**Kick-off: robot half of a manual tool changer**

Our customer sells grippers and screwdrivers to machine builders, who fit them to collaborative arms. Their operators unbolt tools and unplug cables at every job change. We will supply the half of a hand-operated tool changer that stays on the arm. The tool halves will be designed afterwards, to the interface you set. Any tool must fit any arm without adjustment.

**Use**
- Change a tool by hand, without other tools, in under 5 s. Life: 5,000 changes.
- One slip, such as a knocked release, must not drop the tool.
- A tool returns to within 0.05 mm.

**Loads**
- 400 N pull together with a 50 Nm bending moment, about any axis across the flange.
- Payload 20 kg at 2 g, centred 100 mm from the tool face, for 10 million robot cycles.

**Fits**
- Wrist: ISO 9409-1-50-4-M6, with four M6 threads on a 50 mm circle, a 63 mm centring spigot, and a 6 mm dowel on the same circle midway between two screws.
- The arm's tool cable ends in a male M8 plug, A-coded, eight poles, IEC 61076-2-104. It carries 24 V at 1.5 A, an RS-485 pair and four tool signals, all of which must reach the tool.

**Limits**
- At most 15 mm between wrist face and tool face.
- Nothing farther than 42 mm from the flange axis with the cable unplugged.
- At most 75 g, since it comes off the payload.
- IP64 with a tool coupled.

**Business**
- 4,000 a year. Unit cost aim: €60, assembled and tested.
- We have CNC machining, grinding, sheet-metal work, laser welding and electronics assembly. Regular suppliers cast, forge, mould, press, heat-treat, plate, print and make circuit boards.

Please come back with a layout and the load path, and say what the tool half must provide.

The designer's answer:

Heights are from the tool face, z = 0. The x axis runs across the flange, through the dowel.

**1. What the ratings mean**

The payload gives 20 × 9.81 × 2 = 392 N and, at 100 mm, 39 Nm. This is the fatigue case. The static case is 400 N with 50 Nm. The fastening must hold these loads by its shape, because a hand cannot supply much clamping force.

**2. A hinge on one side, a latch on the other**

- A central stud has only about 34 mm to the rim: 50 / 0.034 + 400 = 1,870 N through one stud. It also takes the middle of the housing.
- A bayonet ring would turn where the cable must leave sideways. Placed below the connector, a ring 6 mm high brings the height to about 20 mm, against 15 mm allowed.
- I choose a fixed rod at x = -26.8 and two undercut lips on the far side. The tool hooks on, swings up and latches. From rod to loaded lips is about 55 mm, so either side carries 50 / 0.055 + 200 = 1,100 N.

The moving latch, its springs and the two release controls go into the tool half. They wear out with one tool, and this half stays low. Each tool then costs more, but the €60 aim is for this half.

**3. The connector sets the height, the wrist sets the diameter**

The M8 socket lies flat in a 10.2 mm bore. The stack is 1.5 mm of room below its block, 0.7 mm of wall, the bore, 0.75 mm of wall and 0.45 mm for a cover: 13.6 mm. Its 8 mm head is sunk into the wall. Left outside, it would reach 35.5 + 8 = 43.5 mm from the axis, past the 42 mm limit.

The 63 H8 recess and a 4 mm wall give 71 mm diameter. The M6 heads sit in the cup on 2.6 mm of floor. That floor is too thin for the 4.1 mm dowel hole, so a boss stands under it.

**4. A 4 mm rod that bears beyond its necks**

The hook may be 24 mm wide. With 550 N at each end, 16.35 mm from the middle, bending is 550 × (16.35 - 6) / 6.28 = 910 MPa. Hardened 420 stainless, with a yield of about 1,300 MPa, carries that once. The payload bends it with about 610 MPa in every cycle, which is still to be tested. A 3 mm rod would see 2,150 MPa.

The cheeks reach down beside the tool's hook to 0.4 mm from the tool face, and leave 2.6 mm of metal below the bores. Ending at 1.8 mm, they would leave only 1.2 mm. In front of the bores the flange screws' heads allow no more than 1.2 mm. A press fit would keep that metal in tension, so the rod has 0.02 to 0.04 mm of play and is bedded in retaining compound. A neck at each cheek moves the load off the bore's thin inner edge. One bore is blind, with a step that stops the rod. Resin closes the other behind it.

**5. Lips that take up play and still lock**

The tool seats on the rim, which falls away at 15° behind the rod so that the tool can tilt. The latch slides outward on to lip ramps of 7°, which wedge it tight. With friction of 0.10 on the PTFE film and 0.08 in the latch's guide, against tan 7° = 0.12, it cannot slide back by itself. Under pressure PTFE can fall to 0.05, which leaves only 0.13, so the lock must be tested under load and vibration. I estimate about 40 N to free it.

The groove leaves a wall 2.8 mm thick and about 13 mm long behind each lip. At 550 N, up to 3.8 mm from its middle, that is 550 × 3.8 / 17 + 550 / 36 = 138 MPa, before the notch effect of the 0.8 mm root radius.

Two blocks, 19.6 mm wide with sloping flanks, guide the tool in and take shear and twist.

**6. A second hold behind the latch**

A bought spring plunger is too long for a 2.6 mm floor, and its round nose gives way when pushed. I use a leaf spring with an upright tab that drops 0.7 mm behind the latch's heel. If the tool's button lifted the tab and then drew the latch, one full push would free both. So the button only draws the latch, and the tool half must have a second control, on another side, that lifts the tab 1.0 mm. It must also have a fixed shoulder close behind the tab, which takes the latch's push off the thin leaf.

The leaf is 14 × 0.46 mm and 19.2 mm long to the tab's middle: 3 × 190,000 × 0.114 / 19.2³ = 9 N per mm. The body stops its end after 1.2 mm.

**7. Fixed pads, and wiring that may get wet**

Sprung pins wear, so they go into the tool. This half has twelve gold-plated pads on a 2 mm grid: three for supply, three for return and six for signals. Each supply pad carries 0.5 A.

The slit round the catch lets water under the cover. All bare conductors under it therefore lie in two closed wells filled with resin to z = 11.6. Only insulated leads cross between them, in a trough at z = 12.4. An O-ring, squeezed by 20%, seals the socket.

**8. Aluminium 7075-T6, cut from bar**

Steel would take the body from about 50 g to 140 g. I estimate local stresses of 200 to 250 MPa at the rod's bores, which leave 6082 (yield about 260 MPa) almost no reserve, but 7075-T6 (about 500 MPa) half its strength. A casting die would save little at 4,000 a year, since recess, seat, bores and ramps would still be machined. Cost decides for bar.

**Making**

- Body: turned, milled from both faces and the socket's side, bores reamed in line, anodised, with a PTFE film on ramps and lead-ins.
- Rod: sawn, necked, hardened, centreless ground.
- Leaf, tab and bar: cut from flat stock and laser welded. No forming die is needed beyond one shallow bend.
- Contacts: cold-headed brass, with the PBT insulator moulded round them.
- Cover: self-adhesive polyester, 0.25 mm, die-cut. It needs no screws and stays 0.15 mm below the seat.
- Link board: 0.8 mm FR4, all parts on top.
- Bought: M8 socket with eight leads and O-ring, its cap, keyed plug and header, two M1.6 screws, resin.

**Assembly and service**

1. Bond the rod in from the socket's side, and close its bore with resin.
2. Weld tab and bar to the leaf, and gauge the tab's height. Feed the tab down through the window, slide the leaf under its roof and fit the two screws.
3. Pass plug and leads through the port, and tighten the socket.
4. Solder the board to the contacts on the bench, then bond the block into its well.
5. Plug in the leads, lay them in the trough and test them. Pour both wells.
6. Bond the cover and fit the cap.
7. At the arm, fit the dowel and four low-head M6 screws.

The potted wiring cannot be repaired. Service means changing the whole unit.

**Check against the brief**

- Wrist face: met. Recess 63 H8, four 6.3 mm holes on 50 mm, dowel hole 6 H7.
- Added height: met, 13.6 mm of 15 mm.
- Reach from the axis: met, 38.05 mm of 42 mm, over the socket's cap.
- Mass: met without the wrist's screws and dowel, about 65 g of 75 g by calculation. These add about 15 g. Whether they count must be asked of the buyer; if so, the body must become lighter.
- 400 N with 50 Nm: to be tested. Bending sideways is worst for one lip and one rod bore, as the tool pivots on the rim: (50 + 400 × 0.0345) / 0.0475 / 2 = 670 N on each. That is up to 168 MPa in the lip's wall, and, reckoned as in the next point, 670 / (2 × 1.2 × 2.7) × 2.4 = 250 MPa at the bore.
- 20 kg at 2 g for 10 million cycles: to be tested. The 2 g acts in one direction at a time, and is worst nearly sideways: √(39² + (392 × 0.0345)²) / 0.0475 / 2 = 430 N on one bore. The rod bears on 2.7 mm of the cheek, with 1.2 mm of metal in front. Taken as a lug, with a notch factor of about 2.4, that is 430 / (2 × 1.2 × 2.7) × 2.4 = 160 MPa, against a fatigue strength near 275 MPa for pulsating load on bare metal, which anodising lowers. The wall behind a lip is about as weak: 430 × 3.8 / 17 + 430 / 36 = 108 MPa, or about 160 MPa with a notch factor of 1.5. These are the weakest spots. With only 1.2 mm of metal below the rod as well, I estimate up to 260 MPa, and the 15 MPa left wouldn't cover the anodising. The 115 MPa left by the deeper cheeks covers a loss of 40%, if the rod bears evenly. Its bend crowds the load toward the neck, and that has still to be worked out. A cheek or lip that cracks could drop the tool, so the anodised body, with its rod, must pass a fatigue test before release.
- 5 s change, 5,000 changes: to be tested with tool halves.
- Return within 0.05 mm, any tool on any arm: not met yet. The ramps are held to ±0.02 mm from the rim, and the tool's latch must keep ±0.05 mm. The locating blocks have only the general ±0.2 mm: a tool that fits the widest could shift by 0.4 mm on the narrowest. Their faces need a closer tolerance, and then a test with tool halves.
- One slip: to be tested with tool halves. A knock on the button leaves the tab behind the latch, held by the tool's shoulder. Even 500 N would press the tab's edge with only 500 / (0.5 × 9) = 110 MPa, against a yield near 210 MPa. A knock on the tab's control leaves the latch wedged on its ramps. With one button for both, one hard knock would drop the tool. Both this and the 5 s change must be tested with the two controls.
- Electrical: met for 24 V, on a 30 V socket, RS-485 and four signals. 1.5 A isn't shown: socket and plug are rated at exactly 1.5 A, with no reserve, so their warming in the resin must be measured.
- IP64 coupled: to be tested. The tool half must bring the gasket round the contacts.
- €60 at 4,000 a year: not costed. Parts, machining, assembly and testing must be priced first. Bar stock, flat-cut catch parts, a film cover and a latch in the tool half serve it.

design.py (build123d, millimetres) builds the pieces and their assembly, and ends with product, the parts list, where each made piece names the folder of its shop programs. Its other words: bodies: what moves as one, the first standing still; joins: how the copies of a body hold; joints: a tree, each at 0 in the pose drawn; stops: copies that meet at the end of a range; cables: drawn only; order: each copy with the way it comes from, and how far; show: about six seconds of the product at work; stands: false if it is held, hung or bolted down; mounted: what a wall, door or bench holds; comes_out: pulls right out; part_of: the larger machine; in_place: wound, tied or threaded where it sits; limbs: a latch, tab or flap that bends as part of its piece; carries: the load of its use; yearly: how many are made in a year; spec: the ratings, loads, sizes and flows of such a product; turn: leaves its place by turning; tools: tool points with their payload; tolerances: datums, sizes and fits that matter, by piece.

FILE: design.py
"""Robot side of a manual tool changer. The tool face is z = 0; +x runs from the hinge rod to the latch opening."""
import math

from build123d import *


# Body
BODY_D, BODY_H = 71, 16.1
TOP_CHAMFER, RIM_BREAK = 2, 0.2
CUP_R, FLOOR_Z = 33.5, 11
CORNER_R = 3  # the upright corners in the cup

# Robot face, to ISO 9409-1-50-4-M6
SEAT_Z = 13.6
RECESS_D, RECESS_LEAD = 63, 0.5  # H8, centres on the wrist
BOLT_CIRCLE_R, BOLT_HOLE_D, BOLT_COUNT, BOLT_START = 25, 6.3, 4, 45
DOWEL_D, DOWEL_DEPTH, DOWEL_LEAD = 6, 4.1, 0.3  # H7
PAD_R, LOBE_R, LOBE_ROUND = 6.1, 31.3, 4.5  # the seat pads, and the cover's bed between them
COVER_Z, COVER_T, COVER_GAP = 13.15, 0.25, 0.3  # with its 0.05 of adhesive the cover stays 0.15 below the seat

# Hinge
ROD_X, ROD_Z, ROD_D, ROD_L = -26.8, 5, 4, 36
ROD_LEAD, ROD_LEAD_ANGLE = 0.3, 30
ROD_NECK_Y, ROD_NECK_W, ROD_NECK_D = 13.6, 2.8, 3.7  # a neck in each cheek keeps the load off the thin inner edge of the bore
ROD_BORE_D = 4.02  # H7: 0.02 to 0.04 of play on the h6 rod, for retaining compound, so that the fit puts no stress into the cheeks
ROD_DRILL_D, ROD_DRILL_PAST, DRILL_ANGLE = 3.7, 0.5, 118  # the bore is blind, and the rod stops on the step that the reamer leaves
ROD_MOUTH_D, ROD_MOUTH_DEPTH = 4.4, 0.7  # the mouth ends so far before the rod, in a cone that leads drill and pin in
ROD_POTTING_L = 2.3  # resin shuts the mouth behind the rod, to just below its lowest edge
CHEEK_X, CHEEK_Y, CHEEK_Z, CHEEK_ROUND = -23.6, 12.6, 0.4, 3.5  # just clear of the tool's face, for 2.6 of metal below the bores
HOOK_POCKET_X, HOOK_POCKET_Z = -20.4, 12.3
RIB_X, RIB_Y, RIB_T, RIB_Z, RIB_BLEND = -28.5, 5.5, 1, 9.2, 2.5
TILT_X, TILT_ANGLE, TILT_BLEND = -27.1, 15, 18  # the rim falls away so that the tool can tilt

# Locating blocks: the side of the cup, the height of the face, the flanks' chamfer, the end's chamfer
BLOCK_HALF, BLOCK_Y, BLOCK_BLEND = 9.8, 11.8, 2
SOCKET_BLOCK = (1, 1.5, 5, 1.5)
CONTACT_BLOCK = (-1, 5.5, 2.5, 0.6)

# Latch lips and the opening for the tool's button
LIP_R, LIP_X, LIP_ROUND, LIP_BLEND = 30, 25.6, 6, 6.5
LIP_T, LIP_LEAD, LIP_LEAD_BLEND = 2.5, 1.5, 1.5
GROOVE_R, GROOVE_END_Z, GROOVE_BLEND = 32.7, 8.5, 0.8
LIP_ROOT_R = 0.8  # where the ramp meets the wall
LIP_SPAN = 45  # degrees to each side, within which both lips end
# The ramps take up 0.25, and are held to +-0.02 from the rim: a latch made to +-0.05 bites 0.6 to 1.8 of their 2.
# Ramps and lead-ins carry a PTFE film, on which the latch still locks itself, and comes free with about 40 N
LIP_RAMP = 7  # degrees
BAY_HALF, BAY_R, BAY_CORNER = 10, 33.1, 3.3
NOTCH_HALF, NOTCH_Z, NOTCH_ROUND, NOTCH_BREAK = 7.2, 7.6, 2, 0.6
BOSS_X, BOSS_HALF, BOSS_Z, BOSS_ROUND = 20.9, 4.4, 8.7, 1.5  # carries the dowel hole
BOSS_BLEND, BOSS_BLEND_HALF = 0.8, 6.5

# Low ledges along the wall, scalloped to leave a room of 11 across for each screw head
LEDGE_Z, LEDGE_R, LEDGE_TIP = 10.8, 3.2, 1.4
LEDGE_SCALLOPS = [(12.8, 21.2), (20.3, 22.7)]

# Safety catch. Its tab drops 0.7 between the heel of the tool's latch and a fixed shoulder of the tool. The tool's button
# only draws the latch back; a second control, on another side of the tool, lifts the tab by 1.0, with 10 N
CATCH_HEEL_X, LEAF_X, TAB_X, TAB_END_X = -14, -4.8, 12.7, 16.1
CATCH_HALF, CATCH_ROUND, CATCH_SLIT = 7, 2.5, 0.3
CATCH_FIT = 0.15  # no cutter is as fine as the slit, so the catch is let into the floor, with a seam round its root
LEAF_DROOP, TAB_T, TAB_BREAK = 1.6, 1.9, 0.2  # degrees by which the leaf leaves the floor
LEAF_T, LEAF_BEND_R, LEAF_SWING = 0.46, 2, 3.3  # spring strip, at 380 MPa when the tab is at its stop
ROOF_Z, STOP_X, STOP_Z = 11.8, 4, 12.1  # the body roofs the leaf, and stops its end after 1.2
BAR_X, BAR_W, BAR_T, BAR_GAP = -7.9, 4.8, 1.52, 0.2  # the cross bar that is screwed down
SCREW_Y = 15.5
SCREW_D, SCREW_PITCH, SCREW_L, SCREW_HEAD_D, SCREW_RIM = 1.6, 0.35, 4, 3, 0.3  # ISO 7046
SCREW_CLEAR_D, SCREW_TAP_D, SCREW_THREAD_DEPTH, SCREW_DRILL_DEPTH = 1.8, 1.25, 3.2, 3.8

# Contacts
CONTACT_Y, CONTACT_PITCH, CONTACT_COLUMNS, CONTACT_ROWS = -17.5, 2, 4, 3
WINDOW_W, WINDOW_L, WINDOW_ROUND = 8.6, 6.6, 1.5
PAD_D, PAD_Z, PAD_PROUD = 1.4, 6, 0.1
PAD_T, PIN_D, PIN_TAIL = 0.4, 0.8, 0.8  # the tails stand so far out of the board
STEP_Z, INSULATOR_TOP_Z, INSULATOR_GAP, INSULATOR_DRAFT = 7.3, 8.5, 0.1, 1
GATE_ROOM = 0.6  # on the wing's side the flange stands back so much further, for the gate's stub

# Wiring room, from the robot side: two wells, each closed all round, and a dry trough between their brims
WELL_HALF, WELL_ROUND, WELL_WING = 4.5, 2.5, 2.7  # the contacts' well is wider by the wing, toward the opening
CONTACT_WELL_Y, CONTACT_WELL_END = -12.9, -28.9
SOCKET_WELL_Y, SOCKET_WELL_Z = 13.3, 3
TROUGH_HALF, TROUGH_Z = 3.1, 12.4
POTTING_Z = 11.6  # 1.5 over the solder joints, and 0.8 below the trough

# Link board: it lies flat on the insulator, with all its parts and joints on top
BOARD_T, BOARD_GAP, TAIL_HOLE_D = 0.8, 0.3, 1
SUPPRESSOR_SPOT, SUPPRESSOR_SIZE = (5.3, -17.9), (1.9, 4.3, 1.1)
CAPACITOR_SPOT, CAPACITOR_SIZE = (5.4, -21.9), (1, 2.5, 0.8)

# The socket's leads, AWG 28, and their keyed plug and header, 0.8 mm pitch
LEAD_D, LEAD_PITCH = 0.6, 0.7  # side by side in the trough
HEADER_SPOT, HEADER_SIZE, HEADER_PITCH = (1, -26), (8.6, 2.8, 1.75), 0.8
PLUG_SIZE, PLUG_ENTRY, PLUG_RIB = (7, 3.8, 1.1), 2.2, 0.3
BLADE_T, BLADE_L = 0.2, 2  # the header's pins
PLUG_GRIP = 0.02  # the friction lock, which holds until the resin is poured
# Pole of the socket, colour and signal of each lead, in the order of the plug
LEADS = [(8, "red", "GND"), (1, "white", "RS485_A"), (2, "brown", "RS485_B"), (7, "blue", "DO0"),
         (3, "green", "DI1"), (6, "pink", "DO1"), (4, "yellow", "DI0"), (5, "grey", "+24V")]

# M8 socket, A-coded, 8 poles, to IEC 61076-2-104, for front mounting: a head, a neck with an O-ring, and an M8 x 0.5 tail; and its cap
SOCKET_Z, SOCKET_HEAD_D, SOCKET_HEAD_L, SOCKET_L = 7.3, 10, 8, 14.5
SOCKET_LAND, SOCKET_NECK_D, SOCKET_NECK_L, SEAL_CORD = 0.5, 6.6, 1.4, 1
SOCKET_D, SOCKET_PITCH, SOCKET_TAP_D, SOCKET_OVERRUN = 8, 0.5, 7.5, 1.5
SOCKET_SEAT_D, SOCKET_LEAD = 10.2, 0.4  # the head is tightened on this seat's floor
SEAL_BORE_D, SEAL_LEAD, SEAL_LEAD_ANGLE = 8.2, 0.25, 60  # squeezes the ring by 20%
PLUG_THREAD_D, PLUG_PITCH, PLUG_DEPTH = 8, 1, 7
INSERT_D, INSERT_SETBACK, KEYWAY_W = 5.4, 0.5, 0.9
POLE_CIRCLE_R, POLE_D, POLE_BORE_D, CRIMP_L = 1.85, 0.9, 0.6, 1.5
CAP_D, CAP_H, CAP_DOME, CAP_BORE_D, CAP_THREAD_L, CAP_KEY = 9.2, 1.7, 0.85, 6, 6, 3

BODY_R = BODY_D / 2
DRILL_POINT = 1 / (2 * math.tan(math.radians(DRILL_ANGLE / 2)))  # its length, in diameters
ROD_END_Y = ROD_L / 2
ROD_END_D = ROD_D - 2 * ROD_LEAD * math.tan(math.radians(ROD_LEAD_ANGLE))
SOCKET_WELL_END = BODY_R - SOCKET_L
SEAL_BORE_DEPTH = SOCKET_HEAD_L + SOCKET_LAND + SOCKET_NECK_L
BAR_Z = FLOOR_Z + LEAF_T
BAR_TOP_Z = BAR_Z + BAR_T
BAR_BED_X = BAR_X + BAR_W / 2 + BAR_GAP
BOARD_TOP_Z = INSULATOR_TOP_Z + BOARD_T
PLUG_Z = (HEADER_SIZE[2] - PLUG_SIZE[2]) / 2  # over the board
PLUG_NOSE_Y = HEADER_SIZE[1] / 2 - PLUG_ENTRY  # from the header's middle
SCREW_HEAD_SINK = SCREW_RIM + (SCREW_HEAD_D - SCREW_D) / 2
INSULATOR_FACE = PAD_Z + PAD_PROUD - STEP_Z
PIN_L = BOARD_TOP_Z + PIN_TAIL - PAD_Z
FLANK_FOOT_X = BLOCK_HALF + BLOCK_BLEND  # centre of the blend between a block and the wall
FLANK_FOOT_Y = math.sqrt((CUP_R - BLOCK_BLEND) ** 2 - FLANK_FOOT_X ** 2)
BAY_CORNER_Y = BAY_HALF - BAY_CORNER
BAY_CORNER_X = math.sqrt((BAY_R - BAY_CORNER) ** 2 - BAY_CORNER_Y ** 2)
GROOVE_RAMP_Z = LIP_T + (GROOVE_R - LIP_R) * math.tan(math.radians(LIP_RAMP))
COLUMNS = [(k - (CONTACT_COLUMNS - 1) / 2) * CONTACT_PITCH for k in range(CONTACT_COLUMNS)]
ROWS = [CONTACT_Y - (k - (CONTACT_ROWS - 1) / 2) * CONTACT_PITCH for k in range(CONTACT_ROWS)]
CONTACT_SPOTS = [(x, y) for y in ROWS for x in COLUMNS]
LANES = [k - (len(LEADS) - 1) / 2 for k in range(len(LEADS))]  # in pitches from the middle
WAY_SPOTS = [(lane * HEADER_PITCH, 0) for lane in LANES]
SCREW_SPOTS = [(BAR_X, SCREW_Y), (BAR_X, -SCREW_Y)]
# Seven poles in a ring, with the keyway toward the hinge between the first and the last, and one in the middle
POLE_SPOTS = [(-POLE_CIRCLE_R * math.cos(a), -POLE_CIRCLE_R * math.sin(a)) for a in (math.radians((k + 0.5) * 360 / 7) for k in range(7))] + [(0, 0)]

UP = (Align.CENTER, Align.CENTER, Align.MIN)
DOWN = (Align.CENTER, Align.CENTER, Align.MAX)
TO_PLUS_Y = (Align.CENTER, Align.MIN, Align.CENTER)
TO_PLUS_X = (Align.MIN, Align.CENTER)
TO_MINUS_X = (Align.MAX, Align.CENTER)


def corners(sketch, x=None, y=None, r=None):
    """The corners of a sketch that lie at this x, this distance from the x axis, or this radius."""
    def fits(v):
        return all(want is None or abs(have - want) < 1e-4 for have, want in ((v.X, x), (abs(v.Y), y), (math.hypot(v.X, v.Y), r)))
    return [v for v in sketch.vertices() if fits(v)]


def rim_plan():
    """The mouth of the cup: round, less the two lips, with the bay between them."""
    with BuildSketch() as bay:
        Rectangle(BODY_R, 2 * BAY_HALF, align=TO_PLUS_X)
        Circle(BAY_R, mode=Mode.INTERSECT)
        fillet(corners(bay, r=BAY_R, y=BAY_HALF), BAY_CORNER)
    with BuildSketch() as plan:
        Circle(CUP_R)
        with Locations((LIP_X, 0)):
            Rectangle(BODY_R, BODY_D, align=TO_PLUS_X, mode=Mode.SUBTRACT)
        fillet(corners(plan, x=LIP_X), LIP_BLEND)
        Circle(LIP_R)
        fillet(corners(plan, x=LIP_X, r=LIP_R), LIP_ROUND)
        add(bay.sketch)
    return plan.sketch


def boss_plan():
    """The keyhole-shaped boss under the dowel hole, waisted by the bay's corners."""
    with BuildSketch() as plan:
        with Locations((BOSS_X, 0)):
            Rectangle(BODY_R - BOSS_X, 2 * BOSS_HALF, align=TO_PLUS_X)
        fillet(corners(plan, x=BOSS_X), CORNER_R)
        with Locations((BAY_CORNER_X, 0)):
            Rectangle(BODY_R - BAY_CORNER_X, 2 * BAY_HALF, align=TO_PLUS_X)
        with Locations((BAY_CORNER_X, BAY_CORNER_Y), (BAY_CORNER_X, -BAY_CORNER_Y)):
            Circle(BAY_CORNER, mode=Mode.SUBTRACT)
        fillet(ShapeList(corners(plan, y=BOSS_HALF)).group_by(Axis.X)[-1], BOSS_ROUND)
    return plan.sketch


def room_plan(z):
    """The free room in the cup just above the height z."""
    with BuildSketch() as plan:
        add(rim_plan())
        for side, face_z, _, _ in (SOCKET_BLOCK, CONTACT_BLOCK):
            if z >= face_z:
                with Locations((0, side * (BLOCK_Y + BODY_R / 2))):
                    RectangleRounded(2 * BLOCK_HALF, BODY_R, CORNER_R, mode=Mode.SUBTRACT)
                fillet([v for x in (BLOCK_HALF, -BLOCK_HALF) for v in corners(plan, x=x, r=CUP_R)], BLOCK_BLEND)
        if z >= CHEEK_Z:
            with Locations(*[(CHEEK_X - BODY_R / 2, side * (CHEEK_Y + BODY_R / 2)) for side in (1, -1)]):
                RectangleRounded(BODY_R, BODY_R, CHEEK_ROUND, mode=Mode.SUBTRACT)
            fillet(corners(plan, x=CHEEK_X, r=CUP_R) + corners(plan, y=CHEEK_Y, r=CUP_R), CORNER_R)
        if z >= BOSS_Z:
            add(boss_plan(), mode=Mode.SUBTRACT)
        if z >= RIB_Z:
            with Locations((RIB_X, RIB_Y), (RIB_X, -RIB_Y)):
                Rectangle(BODY_R, RIB_T, align=TO_MINUS_X, mode=Mode.SUBTRACT)
            fillet([v for y in (RIB_Y - RIB_T / 2, RIB_Y + RIB_T / 2) for v in corners(plan, y=y, r=CUP_R)], RIB_BLEND)
    return plan.sketch


def floor_plan():
    """The floor proper, inside the four ledges."""
    inner, outer = (Vector(spot) for spot in LEDGE_SCALLOPS)
    half = (outer - inner) / 2
    tip = inner + half + half.normalized().rotate(Axis.Z, 90) * math.sqrt((LEDGE_R + LEDGE_TIP) ** 2 - half.length ** 2)
    with BuildSketch() as ledges:
        Polygon((0, inner.Y), inner, tip, outer, outer * 2, (0, BODY_D), align=None)
        with Locations(inner, outer):
            Circle(LEDGE_R, mode=Mode.SUBTRACT)
        with Locations(tip):
            Circle(LEDGE_TIP)
        mirror(about=Plane.YZ)
        mirror(about=Plane.XZ)
    with BuildSketch() as plan:
        add(room_plan(RIB_Z))
        add(ledges.sketch, mode=Mode.SUBTRACT)
    return plan.sketch


def hook_pocket_plan():
    """The pocket over the rod, in which the tool's hook turns."""
    with BuildSketch() as plan:
        with Locations((HOOK_POCKET_X - BODY_R / 2, 0)):
            RectangleRounded(BODY_R, 2 * CHEEK_Y, CORNER_R)
        add(room_plan(RIB_Z), mode=Mode.INTERSECT)
    return plan.sketch


def lobed_plan():
    """The cover's bed: four lobes between the seat pads."""
    reach, apart = LOBE_R - LOBE_ROUND, PAD_R + LOBE_ROUND
    spread = math.degrees(math.acos((BOLT_CIRCLE_R ** 2 + reach ** 2 - apart ** 2) / (2 * BOLT_CIRCLE_R * reach)))
    left, right = (Vector(reach, 0).rotate(Axis.Z, turn) for turn in (spread, -spread))
    with BuildSketch() as pad:
        Polygon((BOLT_CIRCLE_R, 0), right, right * 2, left * 2, left, align=None)
        with Locations(left, right):
            Circle(LOBE_ROUND, mode=Mode.SUBTRACT)
        with Locations((BOLT_CIRCLE_R, 0)):
            Circle(PAD_R)
    with BuildSketch() as plan:
        Circle(LOBE_R)
        with PolarLocations(0, BOLT_COUNT, BOLT_START):
            add(pad.sketch, mode=Mode.SUBTRACT)
    return plan.sketch


def tongue_plan():
    """The outline of the catch: its root is wider than its leaf, and so locates it in the window."""
    wider = CATCH_SLIT - CATCH_FIT
    with BuildSketch() as plan:
        with Locations((LEAF_X, 0)):
            Rectangle(LEAF_X - CATCH_HEEL_X + wider, 2 * (CATCH_HALF + wider), align=TO_MINUS_X)
            Rectangle(TAB_END_X - LEAF_X, 2 * CATCH_HALF, align=TO_PLUS_X)
        fillet(corners(plan, x=CATCH_HEEL_X - wider), CATCH_ROUND + wider)
        fillet(corners(plan, x=TAB_END_X), CATCH_ROUND)
    return plan.sketch


def catch_room_plan(start_x=CATCH_HEEL_X - CATCH_SLIT, end_x=TAB_END_X + CATCH_SLIT):
    """The room for the catch, or a stretch of it."""
    with BuildSketch() as plan:
        with Locations((start_x, 0)):
            RectangleRounded(end_x - start_x, 2 * (CATCH_HALF + CATCH_SLIT), CATCH_ROUND + CATCH_SLIT, align=TO_PLUS_X)
    return plan.sketch


def tab_plan():
    with BuildSketch() as plan:
        with Locations((TAB_X, 0)):
            Rectangle(TAB_END_X - TAB_X, 2 * CATCH_HALF, align=TO_PLUS_X)
        fillet(corners(plan, x=TAB_END_X), CATCH_ROUND)
    return plan.sketch


def bar_plan(gap=0):
    with BuildSketch() as plan:
        with Locations((BAR_X, 0)):
            SlotCenterToCenter(2 * SCREW_Y, BAR_W + 2 * gap, rotation=90)
    return plan.sketch


def trough_plan():
    """The leads' way over the catch's roof; both ends run out into the wells."""
    start, end = CONTACT_WELL_Y - 2 * WELL_ROUND, SOCKET_WELL_Y + 2 * WELL_ROUND
    with BuildSketch() as plan:
        with Locations((0, (start + end) / 2)):
            RectangleRounded(2 * TROUGH_HALF, end - start, WELL_ROUND)
    return plan.sketch


def socket_well_plan():
    with BuildSketch() as plan:
        with Locations((0, (SOCKET_WELL_Y + SOCKET_WELL_END) / 2)):
            RectangleRounded(2 * WELL_HALF, SOCKET_WELL_END - SOCKET_WELL_Y, WELL_ROUND)
    return plan.sketch


def contact_well_plan(gap=0, wing=WELL_WING):
    with BuildSketch() as plan:
        with Locations((wing / 2, (CONTACT_WELL_Y + CONTACT_WELL_END) / 2)):
            RectangleRounded(2 * (WELL_HALF - gap) + wing, CONTACT_WELL_Y - CONTACT_WELL_END - 2 * gap, WELL_ROUND - gap)
    return plan.sketch


def flange_plan(gap):
    return contact_well_plan(gap, WELL_WING - GATE_ROOM)


def contact_window_plan(gap=0):
    with BuildSketch() as plan:
        with Locations((0, CONTACT_Y)):
            RectangleRounded(WINDOW_W - 2 * gap, WINDOW_L - 2 * gap, WINDOW_ROUND - gap)
    return plan.sketch


def flank_cut(side, face_z, flank, end):
    """What the 45 degree chamfers take off a locating block; the flanks follow its blends into the wall."""
    with BuildPart() as cut:
        with BuildSketch(Plane.XZ.offset(-side * (BLOCK_Y - 1))):
            Polygon((BLOCK_HALF - flank - 1, face_z - 1), (FLANK_FOOT_X, face_z - 1), (FLANK_FOOT_X, face_z + flank + 1), (BLOCK_HALF + 1, face_z + flank + 1), align=None)
        extrude(amount=-side * (FLANK_FOOT_Y - BLOCK_Y + 1))
        foot = cut.faces().sort_by(Axis.Y)[-1 if side > 0 else 0]
        revolve(foot, Axis((FLANK_FOOT_X, side * FLANK_FOOT_Y, 0), (0, 0, -side)), 150)
        mirror(about=Plane.YZ)
        with BuildSketch(Plane.YZ):
            Polygon((side * (BLOCK_Y - 1), face_z - 1), (side * (BLOCK_Y + end + 1), face_z - 1), (side * (BLOCK_Y - 1), face_z + end + 1), align=None)
        extrude(amount=BLOCK_HALF, both=True)
        Cylinder(CUP_R, FLOOR_Z, align=UP, mode=Mode.INTERSECT)
    return cut.part


def boss_blend():
    """The blend between the dowel boss and the wall over the opening."""
    with BuildPart() as blend:
        with BuildSketch(Plane.XZ.rotated((0, 0, -LIP_SPAN))):
            with Locations((BAY_R - BOSS_BLEND, BOSS_Z - BOSS_BLEND)):
                Rectangle(2 * BOSS_BLEND, 2 * BOSS_BLEND, align=(Align.MIN, Align.MIN))
                Circle(BOSS_BLEND, mode=Mode.SUBTRACT)
        revolve(axis=Axis.Z, revolution_arc=2 * LIP_SPAN)
        with BuildSketch():
            add(boss_plan())
            Rectangle(BODY_D, 2 * BOSS_BLEND_HALF, mode=Mode.INTERSECT)
        extrude(amount=FLOOR_Z, mode=Mode.INTERSECT)
    return blend.part


def make_body():
    with BuildPart() as body:
        # Turned blank, with the recess for the wrist
        with BuildSketch(Plane.XZ):
            Polygon((0, 0), (BODY_R - RIM_BREAK, 0), (BODY_R, RIM_BREAK), (BODY_R, BODY_H - TOP_CHAMFER), (BODY_R - TOP_CHAMFER, BODY_H),
                    (RECESS_D / 2 + RECESS_LEAD, BODY_H), (RECESS_D / 2, BODY_H - RECESS_LEAD), (RECESS_D / 2, SEAT_Z), (0, SEAT_Z), align=None)
        revolve(axis=Axis.Z)

        # The cup, level by level: blocks, cheeks, dowel boss, ribs and ledges are left standing
        levels = [0, CHEEK_Z, SOCKET_BLOCK[1], CONTACT_BLOCK[1], BOSS_Z, RIB_Z, LEDGE_Z]
        for low, high in zip(levels, levels[1:]):
            with BuildSketch(Plane.XY.offset(low)):
                add(room_plan(low))
            extrude(amount=high - low, mode=Mode.SUBTRACT)
        with BuildSketch(Plane.XY.offset(LEDGE_Z)):
            add(floor_plan())
        extrude(amount=FLOOR_Z - LEDGE_Z, mode=Mode.SUBTRACT)
        with BuildSketch(Plane.XY.offset(FLOOR_Z)):
            add(hook_pocket_plan())
        extrude(amount=HOOK_POCKET_Z - FLOOR_Z, mode=Mode.SUBTRACT)
        for block in (SOCKET_BLOCK, CONTACT_BLOCK):
            add(flank_cut(*block), mode=Mode.SUBTRACT)
        add(boss_blend())

        # Latch lips: a lead-in below, and the groove that the latch wedges into above
        inside = LIP_R - 1
        with BuildSketch(Plane.XZ.rotated((0, 0, -LIP_SPAN))) as lead:
            Polygon((inside, -1), (GROOVE_R, -1), (GROOVE_R, 0), (LIP_R + LIP_LEAD, 0), (inside, LIP_LEAD + 1), align=None)
            fillet(corners(lead, x=LIP_R + LIP_LEAD), LIP_LEAD_BLEND)
        revolve(axis=Axis.Z, revolution_arc=2 * LIP_SPAN, mode=Mode.SUBTRACT)
        with BuildSketch(Plane.XZ.rotated((0, 0, -LIP_SPAN))) as groove:
            Polygon((inside, LIP_T), (LIP_R, LIP_T), (GROOVE_R, GROOVE_RAMP_Z), (GROOVE_R, GROOVE_END_Z), (inside, GROOVE_END_Z), align=None)
            fillet(corners(groove, x=GROOVE_R, y=GROOVE_END_Z), GROOVE_BLEND)
            fillet(corners(groove, x=GROOVE_R, y=GROOVE_RAMP_Z), LIP_ROOT_R)
        revolve(axis=Axis.Z, revolution_arc=2 * LIP_SPAN, mode=Mode.SUBTRACT)

        # Opening for the tool's button: rounded at its mouth, its outer edges chamfered
        with BuildSketch(Plane.YZ.offset(LIP_R)) as opening:
            Rectangle(2 * NOTCH_HALF, NOTCH_Z, align=(Align.CENTER, Align.MIN))
            Rectangle(BODY_R, 1, align=(Align.CENTER, Align.MAX))
            fillet([v for v in corners(opening, y=0) if abs(v.X) < BAY_HALF], NOTCH_ROUND)
        extrude(amount=BODY_R - LIP_R, mode=Mode.SUBTRACT)
        edge_x = math.sqrt(BODY_R ** 2 - NOTCH_HALF ** 2) - NOTCH_BREAK
        with BuildSketch():
            Polygon((edge_x, -NOTCH_HALF), (edge_x + 2, -NOTCH_HALF - 2), (edge_x + 2, NOTCH_HALF + 2), (edge_x, NOTCH_HALF), align=None)
        extrude(amount=NOTCH_Z, mode=Mode.SUBTRACT)

        # Relief of the rim behind the hinge
        with BuildSketch(Plane.XZ) as relief:
            run = BODY_R + TILT_X + 1
            Polygon((TILT_X - run, -1), (0, -1), (0, 0), (TILT_X, 0), (TILT_X - run, run * math.tan(math.radians(TILT_ANGLE))), align=None)
            fillet(corners(relief, x=TILT_X), TILT_BLEND)
        extrude(amount=BODY_R, both=True, mode=Mode.SUBTRACT)

        # Rod bore: from the socket's side through one cheek, and blind in the other
        for y, bore_d, pointed in ((ROD_END_Y + ROD_MOUTH_DEPTH, ROD_MOUTH_D, True), (-ROD_END_Y - ROD_DRILL_PAST, ROD_DRILL_D, True), (-ROD_END_Y, ROD_BORE_D, False)):
            with Locations(Plane((ROD_X, y, ROD_Z), z_dir=(0, 1, 0))):
                Cylinder(bore_d / 2, BODY_D, align=UP, mode=Mode.SUBTRACT)
                if pointed:
                    Cone(0, bore_d / 2, DRILL_POINT * bore_d, align=DOWN, mode=Mode.SUBTRACT)

        # Room for the leaf, deeper at its free end, and the contacts' window
        for plan, start, end in ((catch_room_plan(), FLOOR_Z, ROOF_Z), (catch_room_plan(start_x=STOP_X), ROOF_Z, STOP_Z), (contact_window_plan(), CONTACT_BLOCK[1], STEP_Z)):
            with BuildSketch(Plane.XY.offset(start)):
                add(plan)
            extrude(amount=end - start, mode=Mode.SUBTRACT)

        # Robot side: the beds of cover and bar, the window over the catch's root, the trough and the wells
        for plan, floor in ((lobed_plan(), COVER_Z), (bar_plan(BAR_GAP), BAR_Z), (catch_room_plan(end_x=BAR_BED_X), FLOOR_Z), (trough_plan(), TROUGH_Z),
                            (socket_well_plan(), SOCKET_WELL_Z), (contact_well_plan(), STEP_Z)):
            with BuildSketch(Plane.XY.offset(floor)):
                add(plan)
            extrude(amount=SEAT_Z - floor, mode=Mode.SUBTRACT)

        # Flange screws, dowel and the catch's screws
        with PolarLocations(BOLT_CIRCLE_R, BOLT_COUNT, BOLT_START):
            Cylinder(BOLT_HOLE_D / 2, BODY_H, align=UP, mode=Mode.SUBTRACT)
        with Locations((BOLT_CIRCLE_R, 0, COVER_Z)):
            CounterSinkHole(DOWEL_D / 2, DOWEL_D / 2 + DOWEL_LEAD, DOWEL_DEPTH - (SEAT_Z - COVER_Z), 90)
        with Locations(*[(x, y, BAR_Z) for x, y in SCREW_SPOTS]):
            Cylinder(SCREW_D / 2, SCREW_THREAD_DEPTH, align=DOWN, mode=Mode.SUBTRACT)
            Cylinder(SCREW_TAP_D / 2, SCREW_DRILL_DEPTH, align=DOWN, mode=Mode.SUBTRACT)

        # Port for the M8 socket: the head's seat, the seal's bore and the tapped hole
        with Locations(Plane((0, BODY_R, SOCKET_Z), z_dir=(0, 1, 0))):
            CounterSinkHole(SOCKET_SEAT_D / 2, SOCKET_SEAT_D / 2 + SOCKET_LEAD, SOCKET_HEAD_L, 90)
            with Locations((0, 0, -SOCKET_HEAD_L)):
                CounterSinkHole(SEAL_BORE_D / 2, SEAL_BORE_D / 2 + SEAL_LEAD, SEAL_BORE_DEPTH - SOCKET_HEAD_L, SEAL_LEAD_ANGLE)
            Cylinder(SOCKET_D / 2, SOCKET_L + SOCKET_OVERRUN, align=DOWN, mode=Mode.SUBTRACT)
    return body.part


def make_hinge_rod():
    """A hardened pin that bears on its two ends, beyond the necks; either end goes in first."""
    r = ROD_D / 2
    with BuildPart() as rod:
        with BuildSketch(Plane.XZ):
            with BuildLine():
                neck = ThreePointArc((r, ROD_NECK_Y - ROD_NECK_W / 2), (ROD_NECK_D / 2, ROD_NECK_Y), (r, ROD_NECK_Y + ROD_NECK_W / 2))
                Polyline(neck @ 1, (r, ROD_END_Y - ROD_LEAD), (ROD_END_D / 2, ROD_END_Y), (0, ROD_END_Y), (0, 0), (r, 0), neck @ 0)
            make_face()
            mirror(about=Plane.XZ)
        revolve(axis=Axis.Z)
    return rod.part


def make_safety_catch():
    """The leaf, of spring strip with one shallow bend; drawn where it lies in the body."""
    run = TAB_END_X + 1 - LEAF_X
    tip_z = FLOOR_Z - run * math.tan(math.radians(LEAF_DROOP))
    with BuildPart() as leaf:
        with BuildSketch(Plane.XZ) as side:
            Polygon((CATCH_HEEL_X - 1, FLOOR_Z), (LEAF_X, FLOOR_Z), (LEAF_X + run, tip_z), (LEAF_X + run, tip_z + LEAF_T), (LEAF_X, BAR_Z), (CATCH_HEEL_X - 1, BAR_Z), align=None)
            fillet(corners(side, x=LEAF_X, y=FLOOR_Z), LEAF_BEND_R)
            fillet(corners(side, x=LEAF_X, y=BAR_Z), LEAF_BEND_R + LEAF_T)
        extrude(amount=CATCH_HALF + 1, both=True)
        with BuildSketch():
            add(tongue_plan())
        extrude(amount=BODY_H, mode=Mode.INTERSECT)
    return leaf.part


def make_catch_tab():
    """The second hold on the tool's latch; the face that lies on the leaf is z = 0."""
    with BuildPart() as tab:
        with BuildSketch():
            add(tab_plan())
        extrude(amount=-TAB_T)
        fillet(tab.faces().sort_by(Axis.Z)[0].edges(), TAB_BREAK)
    return tab.part


def make_catch_bar():
    """Carries the leaf's root, and is screwed down into the two locating blocks."""
    with BuildPart() as bar:
        with BuildSketch():
            add(bar_plan())
        extrude(amount=BAR_T)
        with Locations(*[(x, y, BAR_T) for x, y in SCREW_SPOTS]):
            CounterSinkHole(SCREW_CLEAR_D / 2, SCREW_HEAD_D / 2 + SCREW_RIM, BAR_T, 90)
    return bar.part


def make_catch_screw():
    """Countersunk screw with a cross recess, ISO 7046; the top of its head is z = 0."""
    with BuildPart() as screw:
        with BuildSketch(Plane.XZ):
            Polygon((0, 0), (0, -SCREW_L), (SCREW_D / 2 - 0.2, -SCREW_L), (SCREW_D / 2, 0.2 - SCREW_L), (SCREW_D / 2, -SCREW_HEAD_SINK),
                    (SCREW_HEAD_D / 2, -SCREW_RIM), (SCREW_HEAD_D / 2, 0), align=None)
        revolve(axis=Axis.Z)
        with PolarLocations(0, 2, angular_range=180):
            Box(SCREW_D, 0.4, 0.6, align=DOWN, mode=Mode.SUBTRACT)
    return screw.part


def make_insulator_block():
    """A nose in the window, and a flange that floors the well and carries the board; drafted from the parting between them at z = 0."""
    with BuildPart() as block:
        for plan, height in ((contact_window_plan, INSULATOR_FACE), (flange_plan, INSULATOR_TOP_Z - STEP_Z)):
            for z in (0, height):
                with BuildSketch(Plane.XY.offset(z)):
                    add(plan(INSULATOR_GAP + abs(z) * math.tan(math.radians(INSULATOR_DRAFT))))
            loft(ruled=True)
    return block.part


def make_contact_insulator():
    """Moulded round the twelve contacts."""
    with BuildPart() as insulator:
        add(make_insulator_block())
        with Locations(*[Plane((x, y, INSULATOR_FACE), z_dir=(0, 0, -1)) for x, y in CONTACT_SPOTS]):
            CounterBoreHole(PIN_D / 2, PAD_D / 2, PAD_T - PAD_PROUD)
    return insulator.part


def make_contact():
    """A flat-headed target for one of the tool's sprung pins; its face is z = 0."""
    with BuildPart() as contact:
        with BuildSketch(Plane.XZ) as half:
            Polygon((0, 0), (PAD_D / 2, 0), (PAD_D / 2, PAD_T), (PIN_D / 2, PAD_T), (PIN_D / 2, PIN_L), (0, PIN_L), align=None)
            fillet(corners(half, x=PAD_D / 2, y=0), PAD_PROUD)
            chamfer(corners(half, x=PIN_D / 2, y=PIN_L), PAD_PROUD)
        revolve(axis=Axis.Z)
    return contact.part


def make_link_board():
    with BuildPart() as board:
        with BuildSketch():
            add(contact_well_plan(BOARD_GAP))
            with Locations(*CONTACT_SPOTS):
                Circle(TAIL_HOLE_D / 2, mode=Mode.SUBTRACT)
        extrude(amount=BOARD_T)
    return board.part


def plug_outline(less=0):
    """The plug's housing, about the header's foot. Two ribs along its upper edges key it."""
    width, length, height = PLUG_SIZE
    with BuildPart() as housing:
        with BuildSketch(Plane.XZ.offset(-PLUG_NOSE_Y)), Locations((0, PLUG_Z + height / 2)):
            Rectangle(width - less, height - less)
            with Locations((0, (height - PLUG_RIB) / 2)):
                Rectangle(width + 2 * PLUG_RIB - less, PLUG_RIB - less)
        extrude(amount=-length)
    return housing.part


def make_header_pin():
    """A stamped contact, with a foot on the board and a blade that enters the plug."""
    _, length, height = HEADER_SIZE
    with BuildPart() as pin:
        with BuildSketch(Plane.YZ):
            with Locations((-length / 2, 0)):
                Rectangle(length, BLADE_T, align=(Align.MIN, Align.MIN))
                Rectangle(BLADE_T, height / 2, align=(Align.MIN, Align.MIN))
            with Locations((-length / 2, height / 2)):
                Rectangle(BLADE_L, BLADE_T, align=TO_PLUS_X)
        extrude(amount=BLADE_T / 2, both=True)
    return pin.part


def make_lead_header():
    """Surface-mounted; the plug comes from +y."""
    pin = make_header_pin()
    with BuildPart() as header:
        Box(*HEADER_SIZE, align=UP)
        add(plug_outline(PLUG_GRIP), mode=Mode.SUBTRACT)
        with Locations(*WAY_SPOTS):
            add(pin, mode=Mode.SUBTRACT)
    return header.part


def make_plug_terminal():
    """Crimped on one of the socket's leads; it grips the header's blade."""
    with BuildPart() as terminal:
        with Locations((0, PLUG_NOSE_Y, HEADER_SIZE[2] / 2)):
            Box(LEAD_D, PLUG_SIZE[1], LEAD_D, align=TO_PLUS_Y)
        add(make_header_pin(), mode=Mode.SUBTRACT)
    return terminal.part


def make_lead_plug():
    with BuildPart() as plug:
        add(plug_outline())
        with Locations((0, PLUG_NOSE_Y, HEADER_SIZE[2] / 2)), Locations(*WAY_SPOTS):
            Box(LEAD_D, PLUG_SIZE[1], LEAD_D, align=TO_PLUS_Y, mode=Mode.SUBTRACT)
    return plug.part


def make_contact_potting():
    """Poured from above into the open well, over board, joints and plug; drawn where it lies in the body."""
    with BuildPart() as potting:
        with BuildSketch(Plane.XY.offset(INSULATOR_TOP_Z)):
            add(contact_well_plan())
        extrude(amount=POTTING_Z - INSULATOR_TOP_Z)
        with BuildSketch(Plane.XY.offset(INSULATOR_TOP_Z)):
            add(contact_well_plan(BOARD_GAP))
        extrude(amount=BOARD_T, mode=Mode.SUBTRACT)
        with Locations(*[(x, y, BOARD_TOP_Z) for x, y in CONTACT_SPOTS]):
            Cylinder(PIN_D / 2, PIN_TAIL, align=UP, mode=Mode.SUBTRACT)
        for spot, size in ((SUPPRESSOR_SPOT, SUPPRESSOR_SIZE), (CAPACITOR_SPOT, CAPACITOR_SIZE), (HEADER_SPOT, HEADER_SIZE)):
            with Locations((*spot, BOARD_TOP_Z)):
                Box(*size, align=UP, mode=Mode.SUBTRACT)
        with Locations((*HEADER_SPOT, BOARD_TOP_Z)):
            add(plug_outline(), mode=Mode.SUBTRACT)
    return potting.part


def make_socket_potting():
    """Buries the socket's back and the spare length of its leads, and locks its insert; drawn where it lies in the body."""
    with BuildPart() as potting:
        with BuildSketch(Plane.XY.offset(SOCKET_WELL_Z)):
            add(socket_well_plan())
        extrude(amount=POTTING_Z - SOCKET_WELL_Z)
    return potting.part


def make_rod_potting():
    """Poured into the mouth of the rod's bore; the rod's end is z = 0."""
    cone_z = ROD_MOUTH_DEPTH - DRILL_POINT * (ROD_MOUTH_D - ROD_BORE_D)
    with BuildPart() as potting:
        with BuildSketch(Plane.XZ):
            Polygon((0, 0), (ROD_BORE_D / 2, 0), (ROD_BORE_D / 2, cone_z), (ROD_MOUTH_D / 2, ROD_MOUTH_DEPTH), (ROD_MOUTH_D / 2, ROD_POTTING_L), (0, ROD_POTTING_L), align=None)
        revolve(axis=Axis.Z)
    return potting.part


def make_cover():
    """Self-adhesive film over the catch and the wiring."""
    with BuildPart() as cover:
        with BuildSketch():
            add(lobed_plan())
            offset(amount=-COVER_GAP)
            with Locations((BOLT_CIRCLE_R, 0)):
                Circle(DOWEL_D / 2 + DOWEL_LEAD, mode=Mode.SUBTRACT)
        extrude(amount=COVER_T)
    return cover.part


def make_socket_shell():
    """The socket's front face is z = 0, and the plug comes from +z."""
    with BuildPart() as shell:
        Cylinder(SOCKET_HEAD_D / 2, SOCKET_HEAD_L, align=DOWN)
        Cylinder(SOCKET_D / 2, SOCKET_HEAD_L + SOCKET_LAND, align=DOWN)
        Cylinder(SOCKET_NECK_D / 2, SEAL_BORE_DEPTH, align=DOWN)
        with Locations((0, 0, -SEAL_BORE_DEPTH)):
            Cylinder(SOCKET_D / 2, SOCKET_L - SEAL_BORE_DEPTH, align=DOWN)
        CounterBoreHole(INSERT_D / 2, PLUG_THREAD_D / 2, PLUG_DEPTH)
        Box(1, SOCKET_HEAD_D, 0.8, align=DOWN, mode=Mode.SUBTRACT)  # slots for the fitting key
    return shell.part


def make_socket_seal():
    """O-ring on the socket's neck."""
    with BuildPart() as seal:
        with Locations((0, 0, SOCKET_NECK_L / 2 - SEAL_BORE_DEPTH)):
            Torus((SOCKET_NECK_D + SEAL_CORD) / 2, SEAL_CORD / 2)
    return seal.part


def make_socket_insert():
    with BuildPart() as insert:
        with Locations((0, 0, -SOCKET_L)):
            Cylinder(INSERT_D / 2, SOCKET_L - INSERT_SETBACK, align=UP)
        with Locations((-INSERT_D / 2, 0)):
            Box(0.7, KEYWAY_W, PLUG_DEPTH, align=DOWN, mode=Mode.SUBTRACT)
        with Locations(*POLE_SPOTS):
            Hole(POLE_D / 2, SOCKET_L)
    return insert.part


def make_socket_poles():
    """Eight female contacts, each crimped on its lead and sealed in by the socket's maker."""
    with BuildPart() as poles:
        with BuildSketch(Plane.XY.offset(-SOCKET_L)), Locations(*POLE_SPOTS):
            Circle(POLE_D / 2)
        extrude(amount=SOCKET_L - 2 * INSERT_SETBACK)
        with Locations(*POLE_SPOTS):
            Hole(POLE_BORE_D / 2, PLUG_DEPTH)
        with Locations(Plane.XY.offset(-SOCKET_L)), Locations(*POLE_SPOTS):
            Cylinder(LEAD_D / 2, CRIMP_L, align=UP, mode=Mode.SUBTRACT)
    return poles.part


def make_socket_cap():
    """Domed screw plug that shuts the socket until the cable is fitted; it bears on z = 0."""
    with BuildPart() as cap:
        with BuildSketch(Plane.XZ):
            with BuildLine():
                Polyline((0, CAP_H + CAP_DOME), (0, 0), (CAP_BORE_D / 2, 0), (CAP_BORE_D / 2, -CAP_THREAD_L), (PLUG_THREAD_D / 2, -CAP_THREAD_L),
                         (PLUG_THREAD_D / 2, 0), (CAP_D / 2, 0), (CAP_D / 2, CAP_H))
                TangentArc((0, CAP_H + CAP_DOME), (CAP_D / 2, CAP_H), tangent=(1, 0))
            make_face()
        revolve(axis=Axis.Z)
        with BuildSketch(Plane.XY.offset(CAP_H / 2)):
            RegularPolygon(CAP_KEY / 2, 6, major_radius=False)
        extrude(amount=CAP_H + CAP_DOME, mode=Mode.SUBTRACT)
    return cap.part


def lead_way(pole, lane):
    """From the socket's back up into the trough, across to the other well, and down behind the tails into the plug."""
    x, y = POLE_SPOTS[pole - 1]
    trough_x, plug_x, trough_z = lane * LEAD_PITCH, HEADER_SPOT[0] + lane * HEADER_PITCH, (TROUGH_Z + COVER_Z) / 2
    spots = [(x, SOCKET_WELL_END, SOCKET_Z - y), (trough_x, SOCKET_WELL_Y + LEAD_D, trough_z), (trough_x, CONTACT_WELL_Y, trough_z),
             (plug_x, HEADER_SPOT[1] + PLUG_NOSE_Y + PLUG_SIZE[1], BOARD_TOP_Z + HEADER_SIZE[2] / 2)]
    return [["changer", list(spot), [0, -1, 0]] for spot in spots]

SOCKET_PLACE = Location((0, BODY_R, SOCKET_Z), (-90, 0, 0))
HEADER_PLACE = Location((*HEADER_SPOT, BOARD_TOP_Z))
TAB_PLACE = Location((LEAF_X, 0, FLOOR_Z), (0, LEAF_DROOP, 0)) * Location((-LEAF_X, 0, 0))

if __name__ == "__main__":
    contact, screw, pin, terminal = make_contact(), make_catch_screw(), make_header_pin(), make_plug_terminal()
    assembly = Compound(children=[
        Location((0, 0, 0)) * make_body(),  # Body-1
        Location((ROD_X, 0, ROD_Z), (-90, 0, 0)) * make_hinge_rod(),  # Hinge rod-1
        Location((ROD_X, ROD_END_Y, ROD_Z), (-90, 0, 0)) * make_rod_potting(),  # Rod potting-1
        Location((0, 0, 0)) * make_safety_catch(),  # Safety catch-1
        TAB_PLACE * make_catch_tab(),  # Catch tab-1
        Location((0, 0, BAR_Z)) * make_catch_bar(),  # Catch bar-1
        *[Location((x, y, BAR_TOP_Z)) * screw for x, y in SCREW_SPOTS],  # Catch screw
        Location((0, 0, STEP_Z)) * make_contact_insulator(),  # Contact insulator-1
        *[Location((x, y, PAD_Z)) * contact for x, y in CONTACT_SPOTS],  # Contact
        Location((0, 0, INSULATOR_TOP_Z)) * make_link_board(),  # Link board-1
        HEADER_PLACE * make_lead_header(),  # Lead header-1
        *[HEADER_PLACE * Location(spot) * pin for spot in WAY_SPOTS],  # Header pin
        HEADER_PLACE * make_lead_plug(),  # Lead plug-1
        *[HEADER_PLACE * Location(spot) * terminal for spot in WAY_SPOTS],  # Plug terminal
        Location((0, 0, 0)) * make_contact_potting(),  # Contact potting-1
        Location((0, 0, 0)) * make_socket_potting(),  # Socket potting-1
        Location((0, 0, COVER_Z)) * make_cover(),  # Cover-1
        SOCKET_PLACE * make_socket_shell(),  # Socket shell-1
        SOCKET_PLACE * make_socket_seal(),  # Socket seal-1
        SOCKET_PLACE * make_socket_insert(),  # Socket insert-1
        SOCKET_PLACE * make_socket_poles(),  # Socket poles-1
        SOCKET_PLACE * make_socket_cap(),  # Socket cap-1
    ])

SOCKET = "panel socket M8 A, 8 poles, female, front mount M8 x 0.5 with O-ring, positionable insert, 8 leads AWG 28 x 60 mm, 30 V, 1.5 A, IP67"
SOCKET_PARTS = ["Socket shell-1", "Socket seal-1", "Socket insert-1", "Socket poles-1"]
HEADER = "keyed header, 8 poles, 0.8 mm pitch, side entry, surface mount, 1.5 A (DF52-8S)"
PLUG = "keyed crimp plug, 8 poles, 0.8 mm pitch, 1.5 A with AWG 28 (DF52-8P)"
CATCH_TILT, CATCH_SLIDE = 25, 22  # the catch goes in slanting, through the window over its root
CATCH_WAY = Vector(-CATCH_SLIDE, 0, 0).rotate(Axis.Y, CATCH_TILT + LEAF_DROOP)
RIM_SPOT = [0, -(CUP_R + BODY_R) / 2, 0]
RECESS_SPOT = [0, -RECESS_D / 2, (SEAT_Z + BODY_H) / 2]
DOWEL_SPOT = [BOLT_CIRCLE_R, DOWEL_D / 2, SEAT_Z - DOWEL_DEPTH / 2]
SEAT_SPOT = list(Vector(BOLT_CIRCLE_R + PAD_R, 0, SEAT_Z).rotate(Axis.Z, BOLT_START))
RESIN = {"bought": "polyurethane potting resin", "material": "polyurethane resin", "finish": "black plastic"}
POTTINGS = ["Contact potting-1", "Socket potting-1"]
CONTACTS = [f"Contact-{k + 1}" for k in range(len(CONTACT_SPOTS))]
HEADER_PINS = [f"Header pin-{k + 1}" for k in range(len(LEADS))]
PLUG_TERMINALS = [f"Plug terminal-{k + 1}" for k in range(len(LEADS))]
CATCH_SCREWS = [f"Catch screw-{k + 1}" for k in range(len(SCREW_SPOTS))]

product = {
    "name": "Manual tool changer, robot side",
    "yearly": 4000,
    "part_of": "collaborative robot arm",
    "stands": False,
    "mounted": ["Body-1"],
    "pieces": {
        "Body": {"folder": "body", "material": "aluminium 7075-T6", "finish": "anodised aluminium",
                 "threads": [{"male": False, "d": SOCKET_D, "pitch": SOCKET_PITCH, "from": [0, BODY_R - SEAL_BORE_DEPTH, SOCKET_Z], "to": [0, SOCKET_WELL_END, SOCKET_Z]},
                             *[{"male": False, "d": SCREW_D, "pitch": SCREW_PITCH, "from": [x, y, BAR_Z], "to": [x, y, BAR_Z - SCREW_THREAD_DEPTH]} for x, y in SCREW_SPOTS]]},
        "Safety catch": {"folder": "safety_catch", "material": "stainless spring steel 301", "finish": "#d0d3d8 stainless steel"},
        "Catch tab": {"folder": "catch_tab", "material": "stainless steel 304", "finish": "#d0d3d8 stainless steel"},
        "Catch bar": {"folder": "catch_bar", "material": "stainless steel 304", "finish": "stainless steel"},
        "Contact insulator": {"folder": "contact_insulator", "material": "PBT-GF30 V0", "finish": "black plastic"},
        "Contact": {"folder": "contact", "material": "brass C260", "finish": "gold"},
        "Link board": {"folder": "link_board", "material": "FR4", "finish": "green plastic"},
        "Cover": {"folder": "cover", "material": "PET", "finish": "#c4c7cb plastic"},
        "Hinge rod": {"folder": "hinge_rod", "material": "stainless steel 420", "finish": "polished stainless steel"},
        "Catch screw": {"bought": "countersunk screw ISO 7046 M1.6x4, A2, with locking patch", "material": "stainless steel", "finish": "stainless steel", "grams": 0.08,
                        "threads": [{"male": True, "d": SCREW_D, "pitch": SCREW_PITCH, "from": [0, 0, -SCREW_HEAD_SINK], "to": [0, 0, -SCREW_L]}]},
        "Lead header": {"bought": HEADER, "material": "lcp", "finish": "beige plastic", "grams": 0.04},
        "Header pin": {"bought": HEADER, "material": "phosphor bronze, tin plated", "finish": "tin", "grams": 0.002},
        "Lead plug": {"bought": PLUG, "material": "pbt", "finish": "white plastic", "grams": 0.03},
        "Plug terminal": {"bought": PLUG, "material": "phosphor bronze, tin plated", "finish": "tin", "grams": 0.005},
        "Contact potting": {**RESIN, "grams": 0.5},
        "Socket potting": {**RESIN, "grams": 0.7},
        "Rod potting": {**RESIN, "grams": 0.04},
        "Socket shell": {"bought": SOCKET, "material": "brass, nickel plated", "finish": "nickel", "grams": 3,
                         "threads": [{"male": True, "d": SOCKET_D, "pitch": SOCKET_PITCH, "from": [0, 0, -SEAL_BORE_DEPTH], "to": [0, 0, -SOCKET_L]},
                                     {"male": False, "d": PLUG_THREAD_D, "pitch": PLUG_PITCH, "from": [0, 0, 0], "to": [0, 0, -PLUG_DEPTH]}]},
        "Socket seal": {"bought": SOCKET, "material": "rubber NBR", "finish": "black rubber", "grams": 0.02},
        "Socket insert": {"bought": SOCKET, "material": "pa66", "finish": "black plastic", "grams": 0.3},
        "Socket poles": {"bought": SOCKET, "material": "brass, gold plated", "finish": "gold", "grams": 0.3},
        "Socket cap": {"bought": "protective screw plug for M8 sockets, IP67", "material": "pa66", "finish": "black plastic", "grams": 0.25,
                       "threads": [{"male": True, "d": PLUG_THREAD_D, "pitch": PLUG_PITCH, "from": [0, 0, 0], "to": [0, 0, -CAP_THREAD_L]}]},
    },
    "bodies": {"changer": ["Body-1"], "cap": ["Socket cap-1"]},
    # The bores carry the rod's load. Retaining compound beds it, and the resin in the mouth, where no load acts, keeps it from creeping out.
    # Tab and bar are laser welded to the leaf, clear of the length that bends.
    "joins": [["Hinge rod-1", "Body-1", "glue"], ["Rod potting-1", "Body-1", "glue"], ["Contact insulator-1", "Body-1", "glue"], ["Cover-1", "Body-1", "glue"],
              ["Catch tab-1", "Safety catch-1", "weld"], ["Catch bar-1", "Safety catch-1", "weld"],
              *[[name, "Link board-1", "solder"] for name in HEADER_PINS], ["Lead plug-1", "Lead header-1", "press"],
              *[[name, "Body-1", "glue"] for name in POTTINGS], ["Socket potting-1", "Socket insert-1", "glue"],
              *[["Contact potting-1", name, "glue"] for name in ("Link board-1", "Lead plug-1")],
              *[[name, "Contact insulator-1", "overmould"] for name in CONTACTS], *[[name, "Link board-1", "solder"] for name in CONTACTS]],
    # Hook, latch, latch springs, button, the tab's control and sprung pins belong to the tool's half, so its swing about the rod and the latch's stroke are no joints here
    "joints": [{"name": "cap", "type": "screw", "on": "changer", "moves": "cap", "at": [0, BODY_R, SOCKET_Z], "axis": [0, 1, 0], "pitch": PLUG_PITCH,
                "range": [0, 360 * CAP_THREAD_L / PLUG_PITCH], "comes_out": True}],
    "limbs": [{"name": "catch leaf", "of": "Safety catch-1", "box": [[LEAF_X, -CATCH_HALF - 1, FLOOR_Z - 1], [TAB_END_X + 1, CATCH_HALF + 1, ROOF_Z]],
               "at": [LEAF_X, 0, FLOOR_Z + LEAF_T / 2], "axis": [0, -1, 0], "range": [0, LEAF_SWING], "with": ["Catch tab-1"]}],
    "stops": [{"joint": "catch leaf", "at": LEAF_SWING, "between": ["catch leaf", "Body-1"]}],
    "tools": [{"on": "Body-1", "at": [0, 0, 0], "payload_kg": 20}],
    # One rail: 24 V, 1.5 A from the arm's tool port, in at poles 5 and 8, past the suppressor on the board, out to three contacts each.
    # Poles 1 and 2 carry the RS-485 pair, and 3, 4, 6 and 7 the tool's inputs and outputs, each to one contact.
    # There is no motor, brake, sensor or fuse: the arm's tool port limits the current and switches the rail.
    # The leads are 12 longer than their way, for plugging in; the spare length is pushed back into the socket's well.
    "cables": [{"d": LEAD_D, "finish": f"{colour} plastic", "through": lead_way(pole, lane)} for (pole, colour, _), lane in zip(LEADS, LANES)],
    "order": [{"put": ["Body-1"]},
              # Thin retaining compound, for gaps to 0.1, wets the bottom of the bore and the rod's tail, so that any excess is pushed away from the necks
              {"put": ["Hinge rod-1"], "from": [0, 1, 0], "travel": 50},
              # The mouth is wiped clean and takes a drop of resin, which gels while the body stands in the rod's jig, mouth up
              {"put": ["Rod potting-1"], "in_place": "poured"},
              # A jig holds the three pieces for welding; then the tab's height is gauged, and set to +-0.1
              {"group": "catch", "steps": [{"put": ["Safety catch-1"]}, {"put": ["Catch tab-1"], "from": [0, 0, -1], "travel": 5},
                                           {"put": ["Catch bar-1"], "from": [0, 0, 1], "travel": 5}]},
              # The tab goes down through the window, the leaf slides under its roof, and the root swings down
              {"put": ["@catch"], "turn": {"at": [BAR_BED_X, 0, BAR_Z + 0.75 * BAR_T], "axis": [0, 1, 0], "angle": CATCH_TILT}, "path": [list(CATCH_WAY), [0, 0, 15]]},
              {"put": CATCH_SCREWS, "from": [0, 0, 1], "travel": 15},
              # The plug goes through the port first, edgewise, and its leads after it. The key's pilot holds the insert still, keyway toward the hinge,
              # while the shell is tightened on its seat to 0.8 N m, with thread locker
              {"put": SOCKET_PARTS, "from": [0, 1, 0], "travel": 20},
              # The header is reflowed with the board's parts; the twelve tails are soldered, inspected and tested on the bench
              {"group": "board", "steps": [{"put": ["Link board-1"]}, {"put": ["Lead header-1", *HEADER_PINS], "from": [0, 0, 1], "travel": 5}]},
              # The contacts stand in the mould and the insulator is shot round them
              {"group": "contact block", "steps": [{"put": ["Contact insulator-1"]}, {"put": CONTACTS, "from": [0, 0, -1], "travel": 12},
                                                   {"put": ["@board"], "from": [0, 0, 1], "travel": 5}]},
              {"put": ["@contact block"], "from": [0, 0, 1], "travel": 15},
              # The plug is fitted to the leads by the socket's supplier
              {"group": "plug", "steps": [{"put": ["Lead plug-1"]}, *[{"put": [name], "from": [0, 1, 0], "travel": 5} for name in PLUG_TERMINALS]]},
              {"put": ["@plug"], "path": [[0, PLUG_ENTRY + 0.2, 0], [0, 0, 10]]},
              # The leads are laid in the trough and tested through; then each well takes a metered shot
              {"put": POTTINGS, "in_place": "poured"},
              {"put": ["Cover-1"], "from": [0, 0, 1], "travel": 10},
              {"put": ["Socket cap-1"], "from": [0, 1, 0], "travel": 10}],
    "show": [{"move": {"cap": 360 * CAP_THREAD_L / PLUG_PITCH}, "seconds": 2},
             {"move": {"catch leaf": LEAF_SWING}, "seconds": 1}, {"move": {"catch leaf": 0}, "seconds": 0.3},
             {"move": {"catch leaf": LEAF_SWING}, "seconds": 1}, {"move": {"catch leaf": 0}, "seconds": 0.3},
             {"move": {"cap": 0}, "seconds": 1.5}],
    "carries": [{"on": ["Hinge rod-1", "Body-1"], "newtons": 400}],
    # The body is measured from its rim, on which the tool seats, then from the recess and the dowel hole
    "tolerances": {"Body": {"general": "ISO 2768-mK", "datums": [RIM_SPOT, RECESS_SPOT, DOWEL_SPOT],
                            "features": [{"at": RECESS_SPOT, "size": "H8"}, {"at": DOWEL_SPOT, "size": "H7", "position": 0.05},
                                         *[{"at": [ROD_X, side * ROD_NECK_Y, ROD_Z - ROD_BORE_D / 2], "size": "H7", "position": 0.04} for side in (1, -1)],
                                         {"at": SEAT_SPOT, "place": 0.05}]},
                   "Hinge rod": {"general": "ISO 2768-fH", "features": [{"at": [ROD_D / 2, 0, 0], "size": "h6"}]}},
    # The rated 50 N m and half of the rated 400 N come to 1100 N, on the rod or on the two lips together
    "spec": {"grams": 60, "size": [BODY_D, None, BODY_H], "volts": 24, "ip": 64, "mates": [["Body-1", f"PCD {2 * BOLT_CIRCLE_R}"]],
             "loads": [{"on": "Hinge rod-1", "newtons": 1100, "way": [0, 0, -1], "at": [ROD_X, 0, ROD_Z + ROD_D / 2]},
                       *[{"on": "Body-1", "newtons": 550, "way": [0, 0, -1], "at": [BAY_CORNER_X - 1, side * (BAY_HALF + 3), (LIP_T + GROOVE_RAMP_Z) / 2]} for side in (1, -1)]]},
}
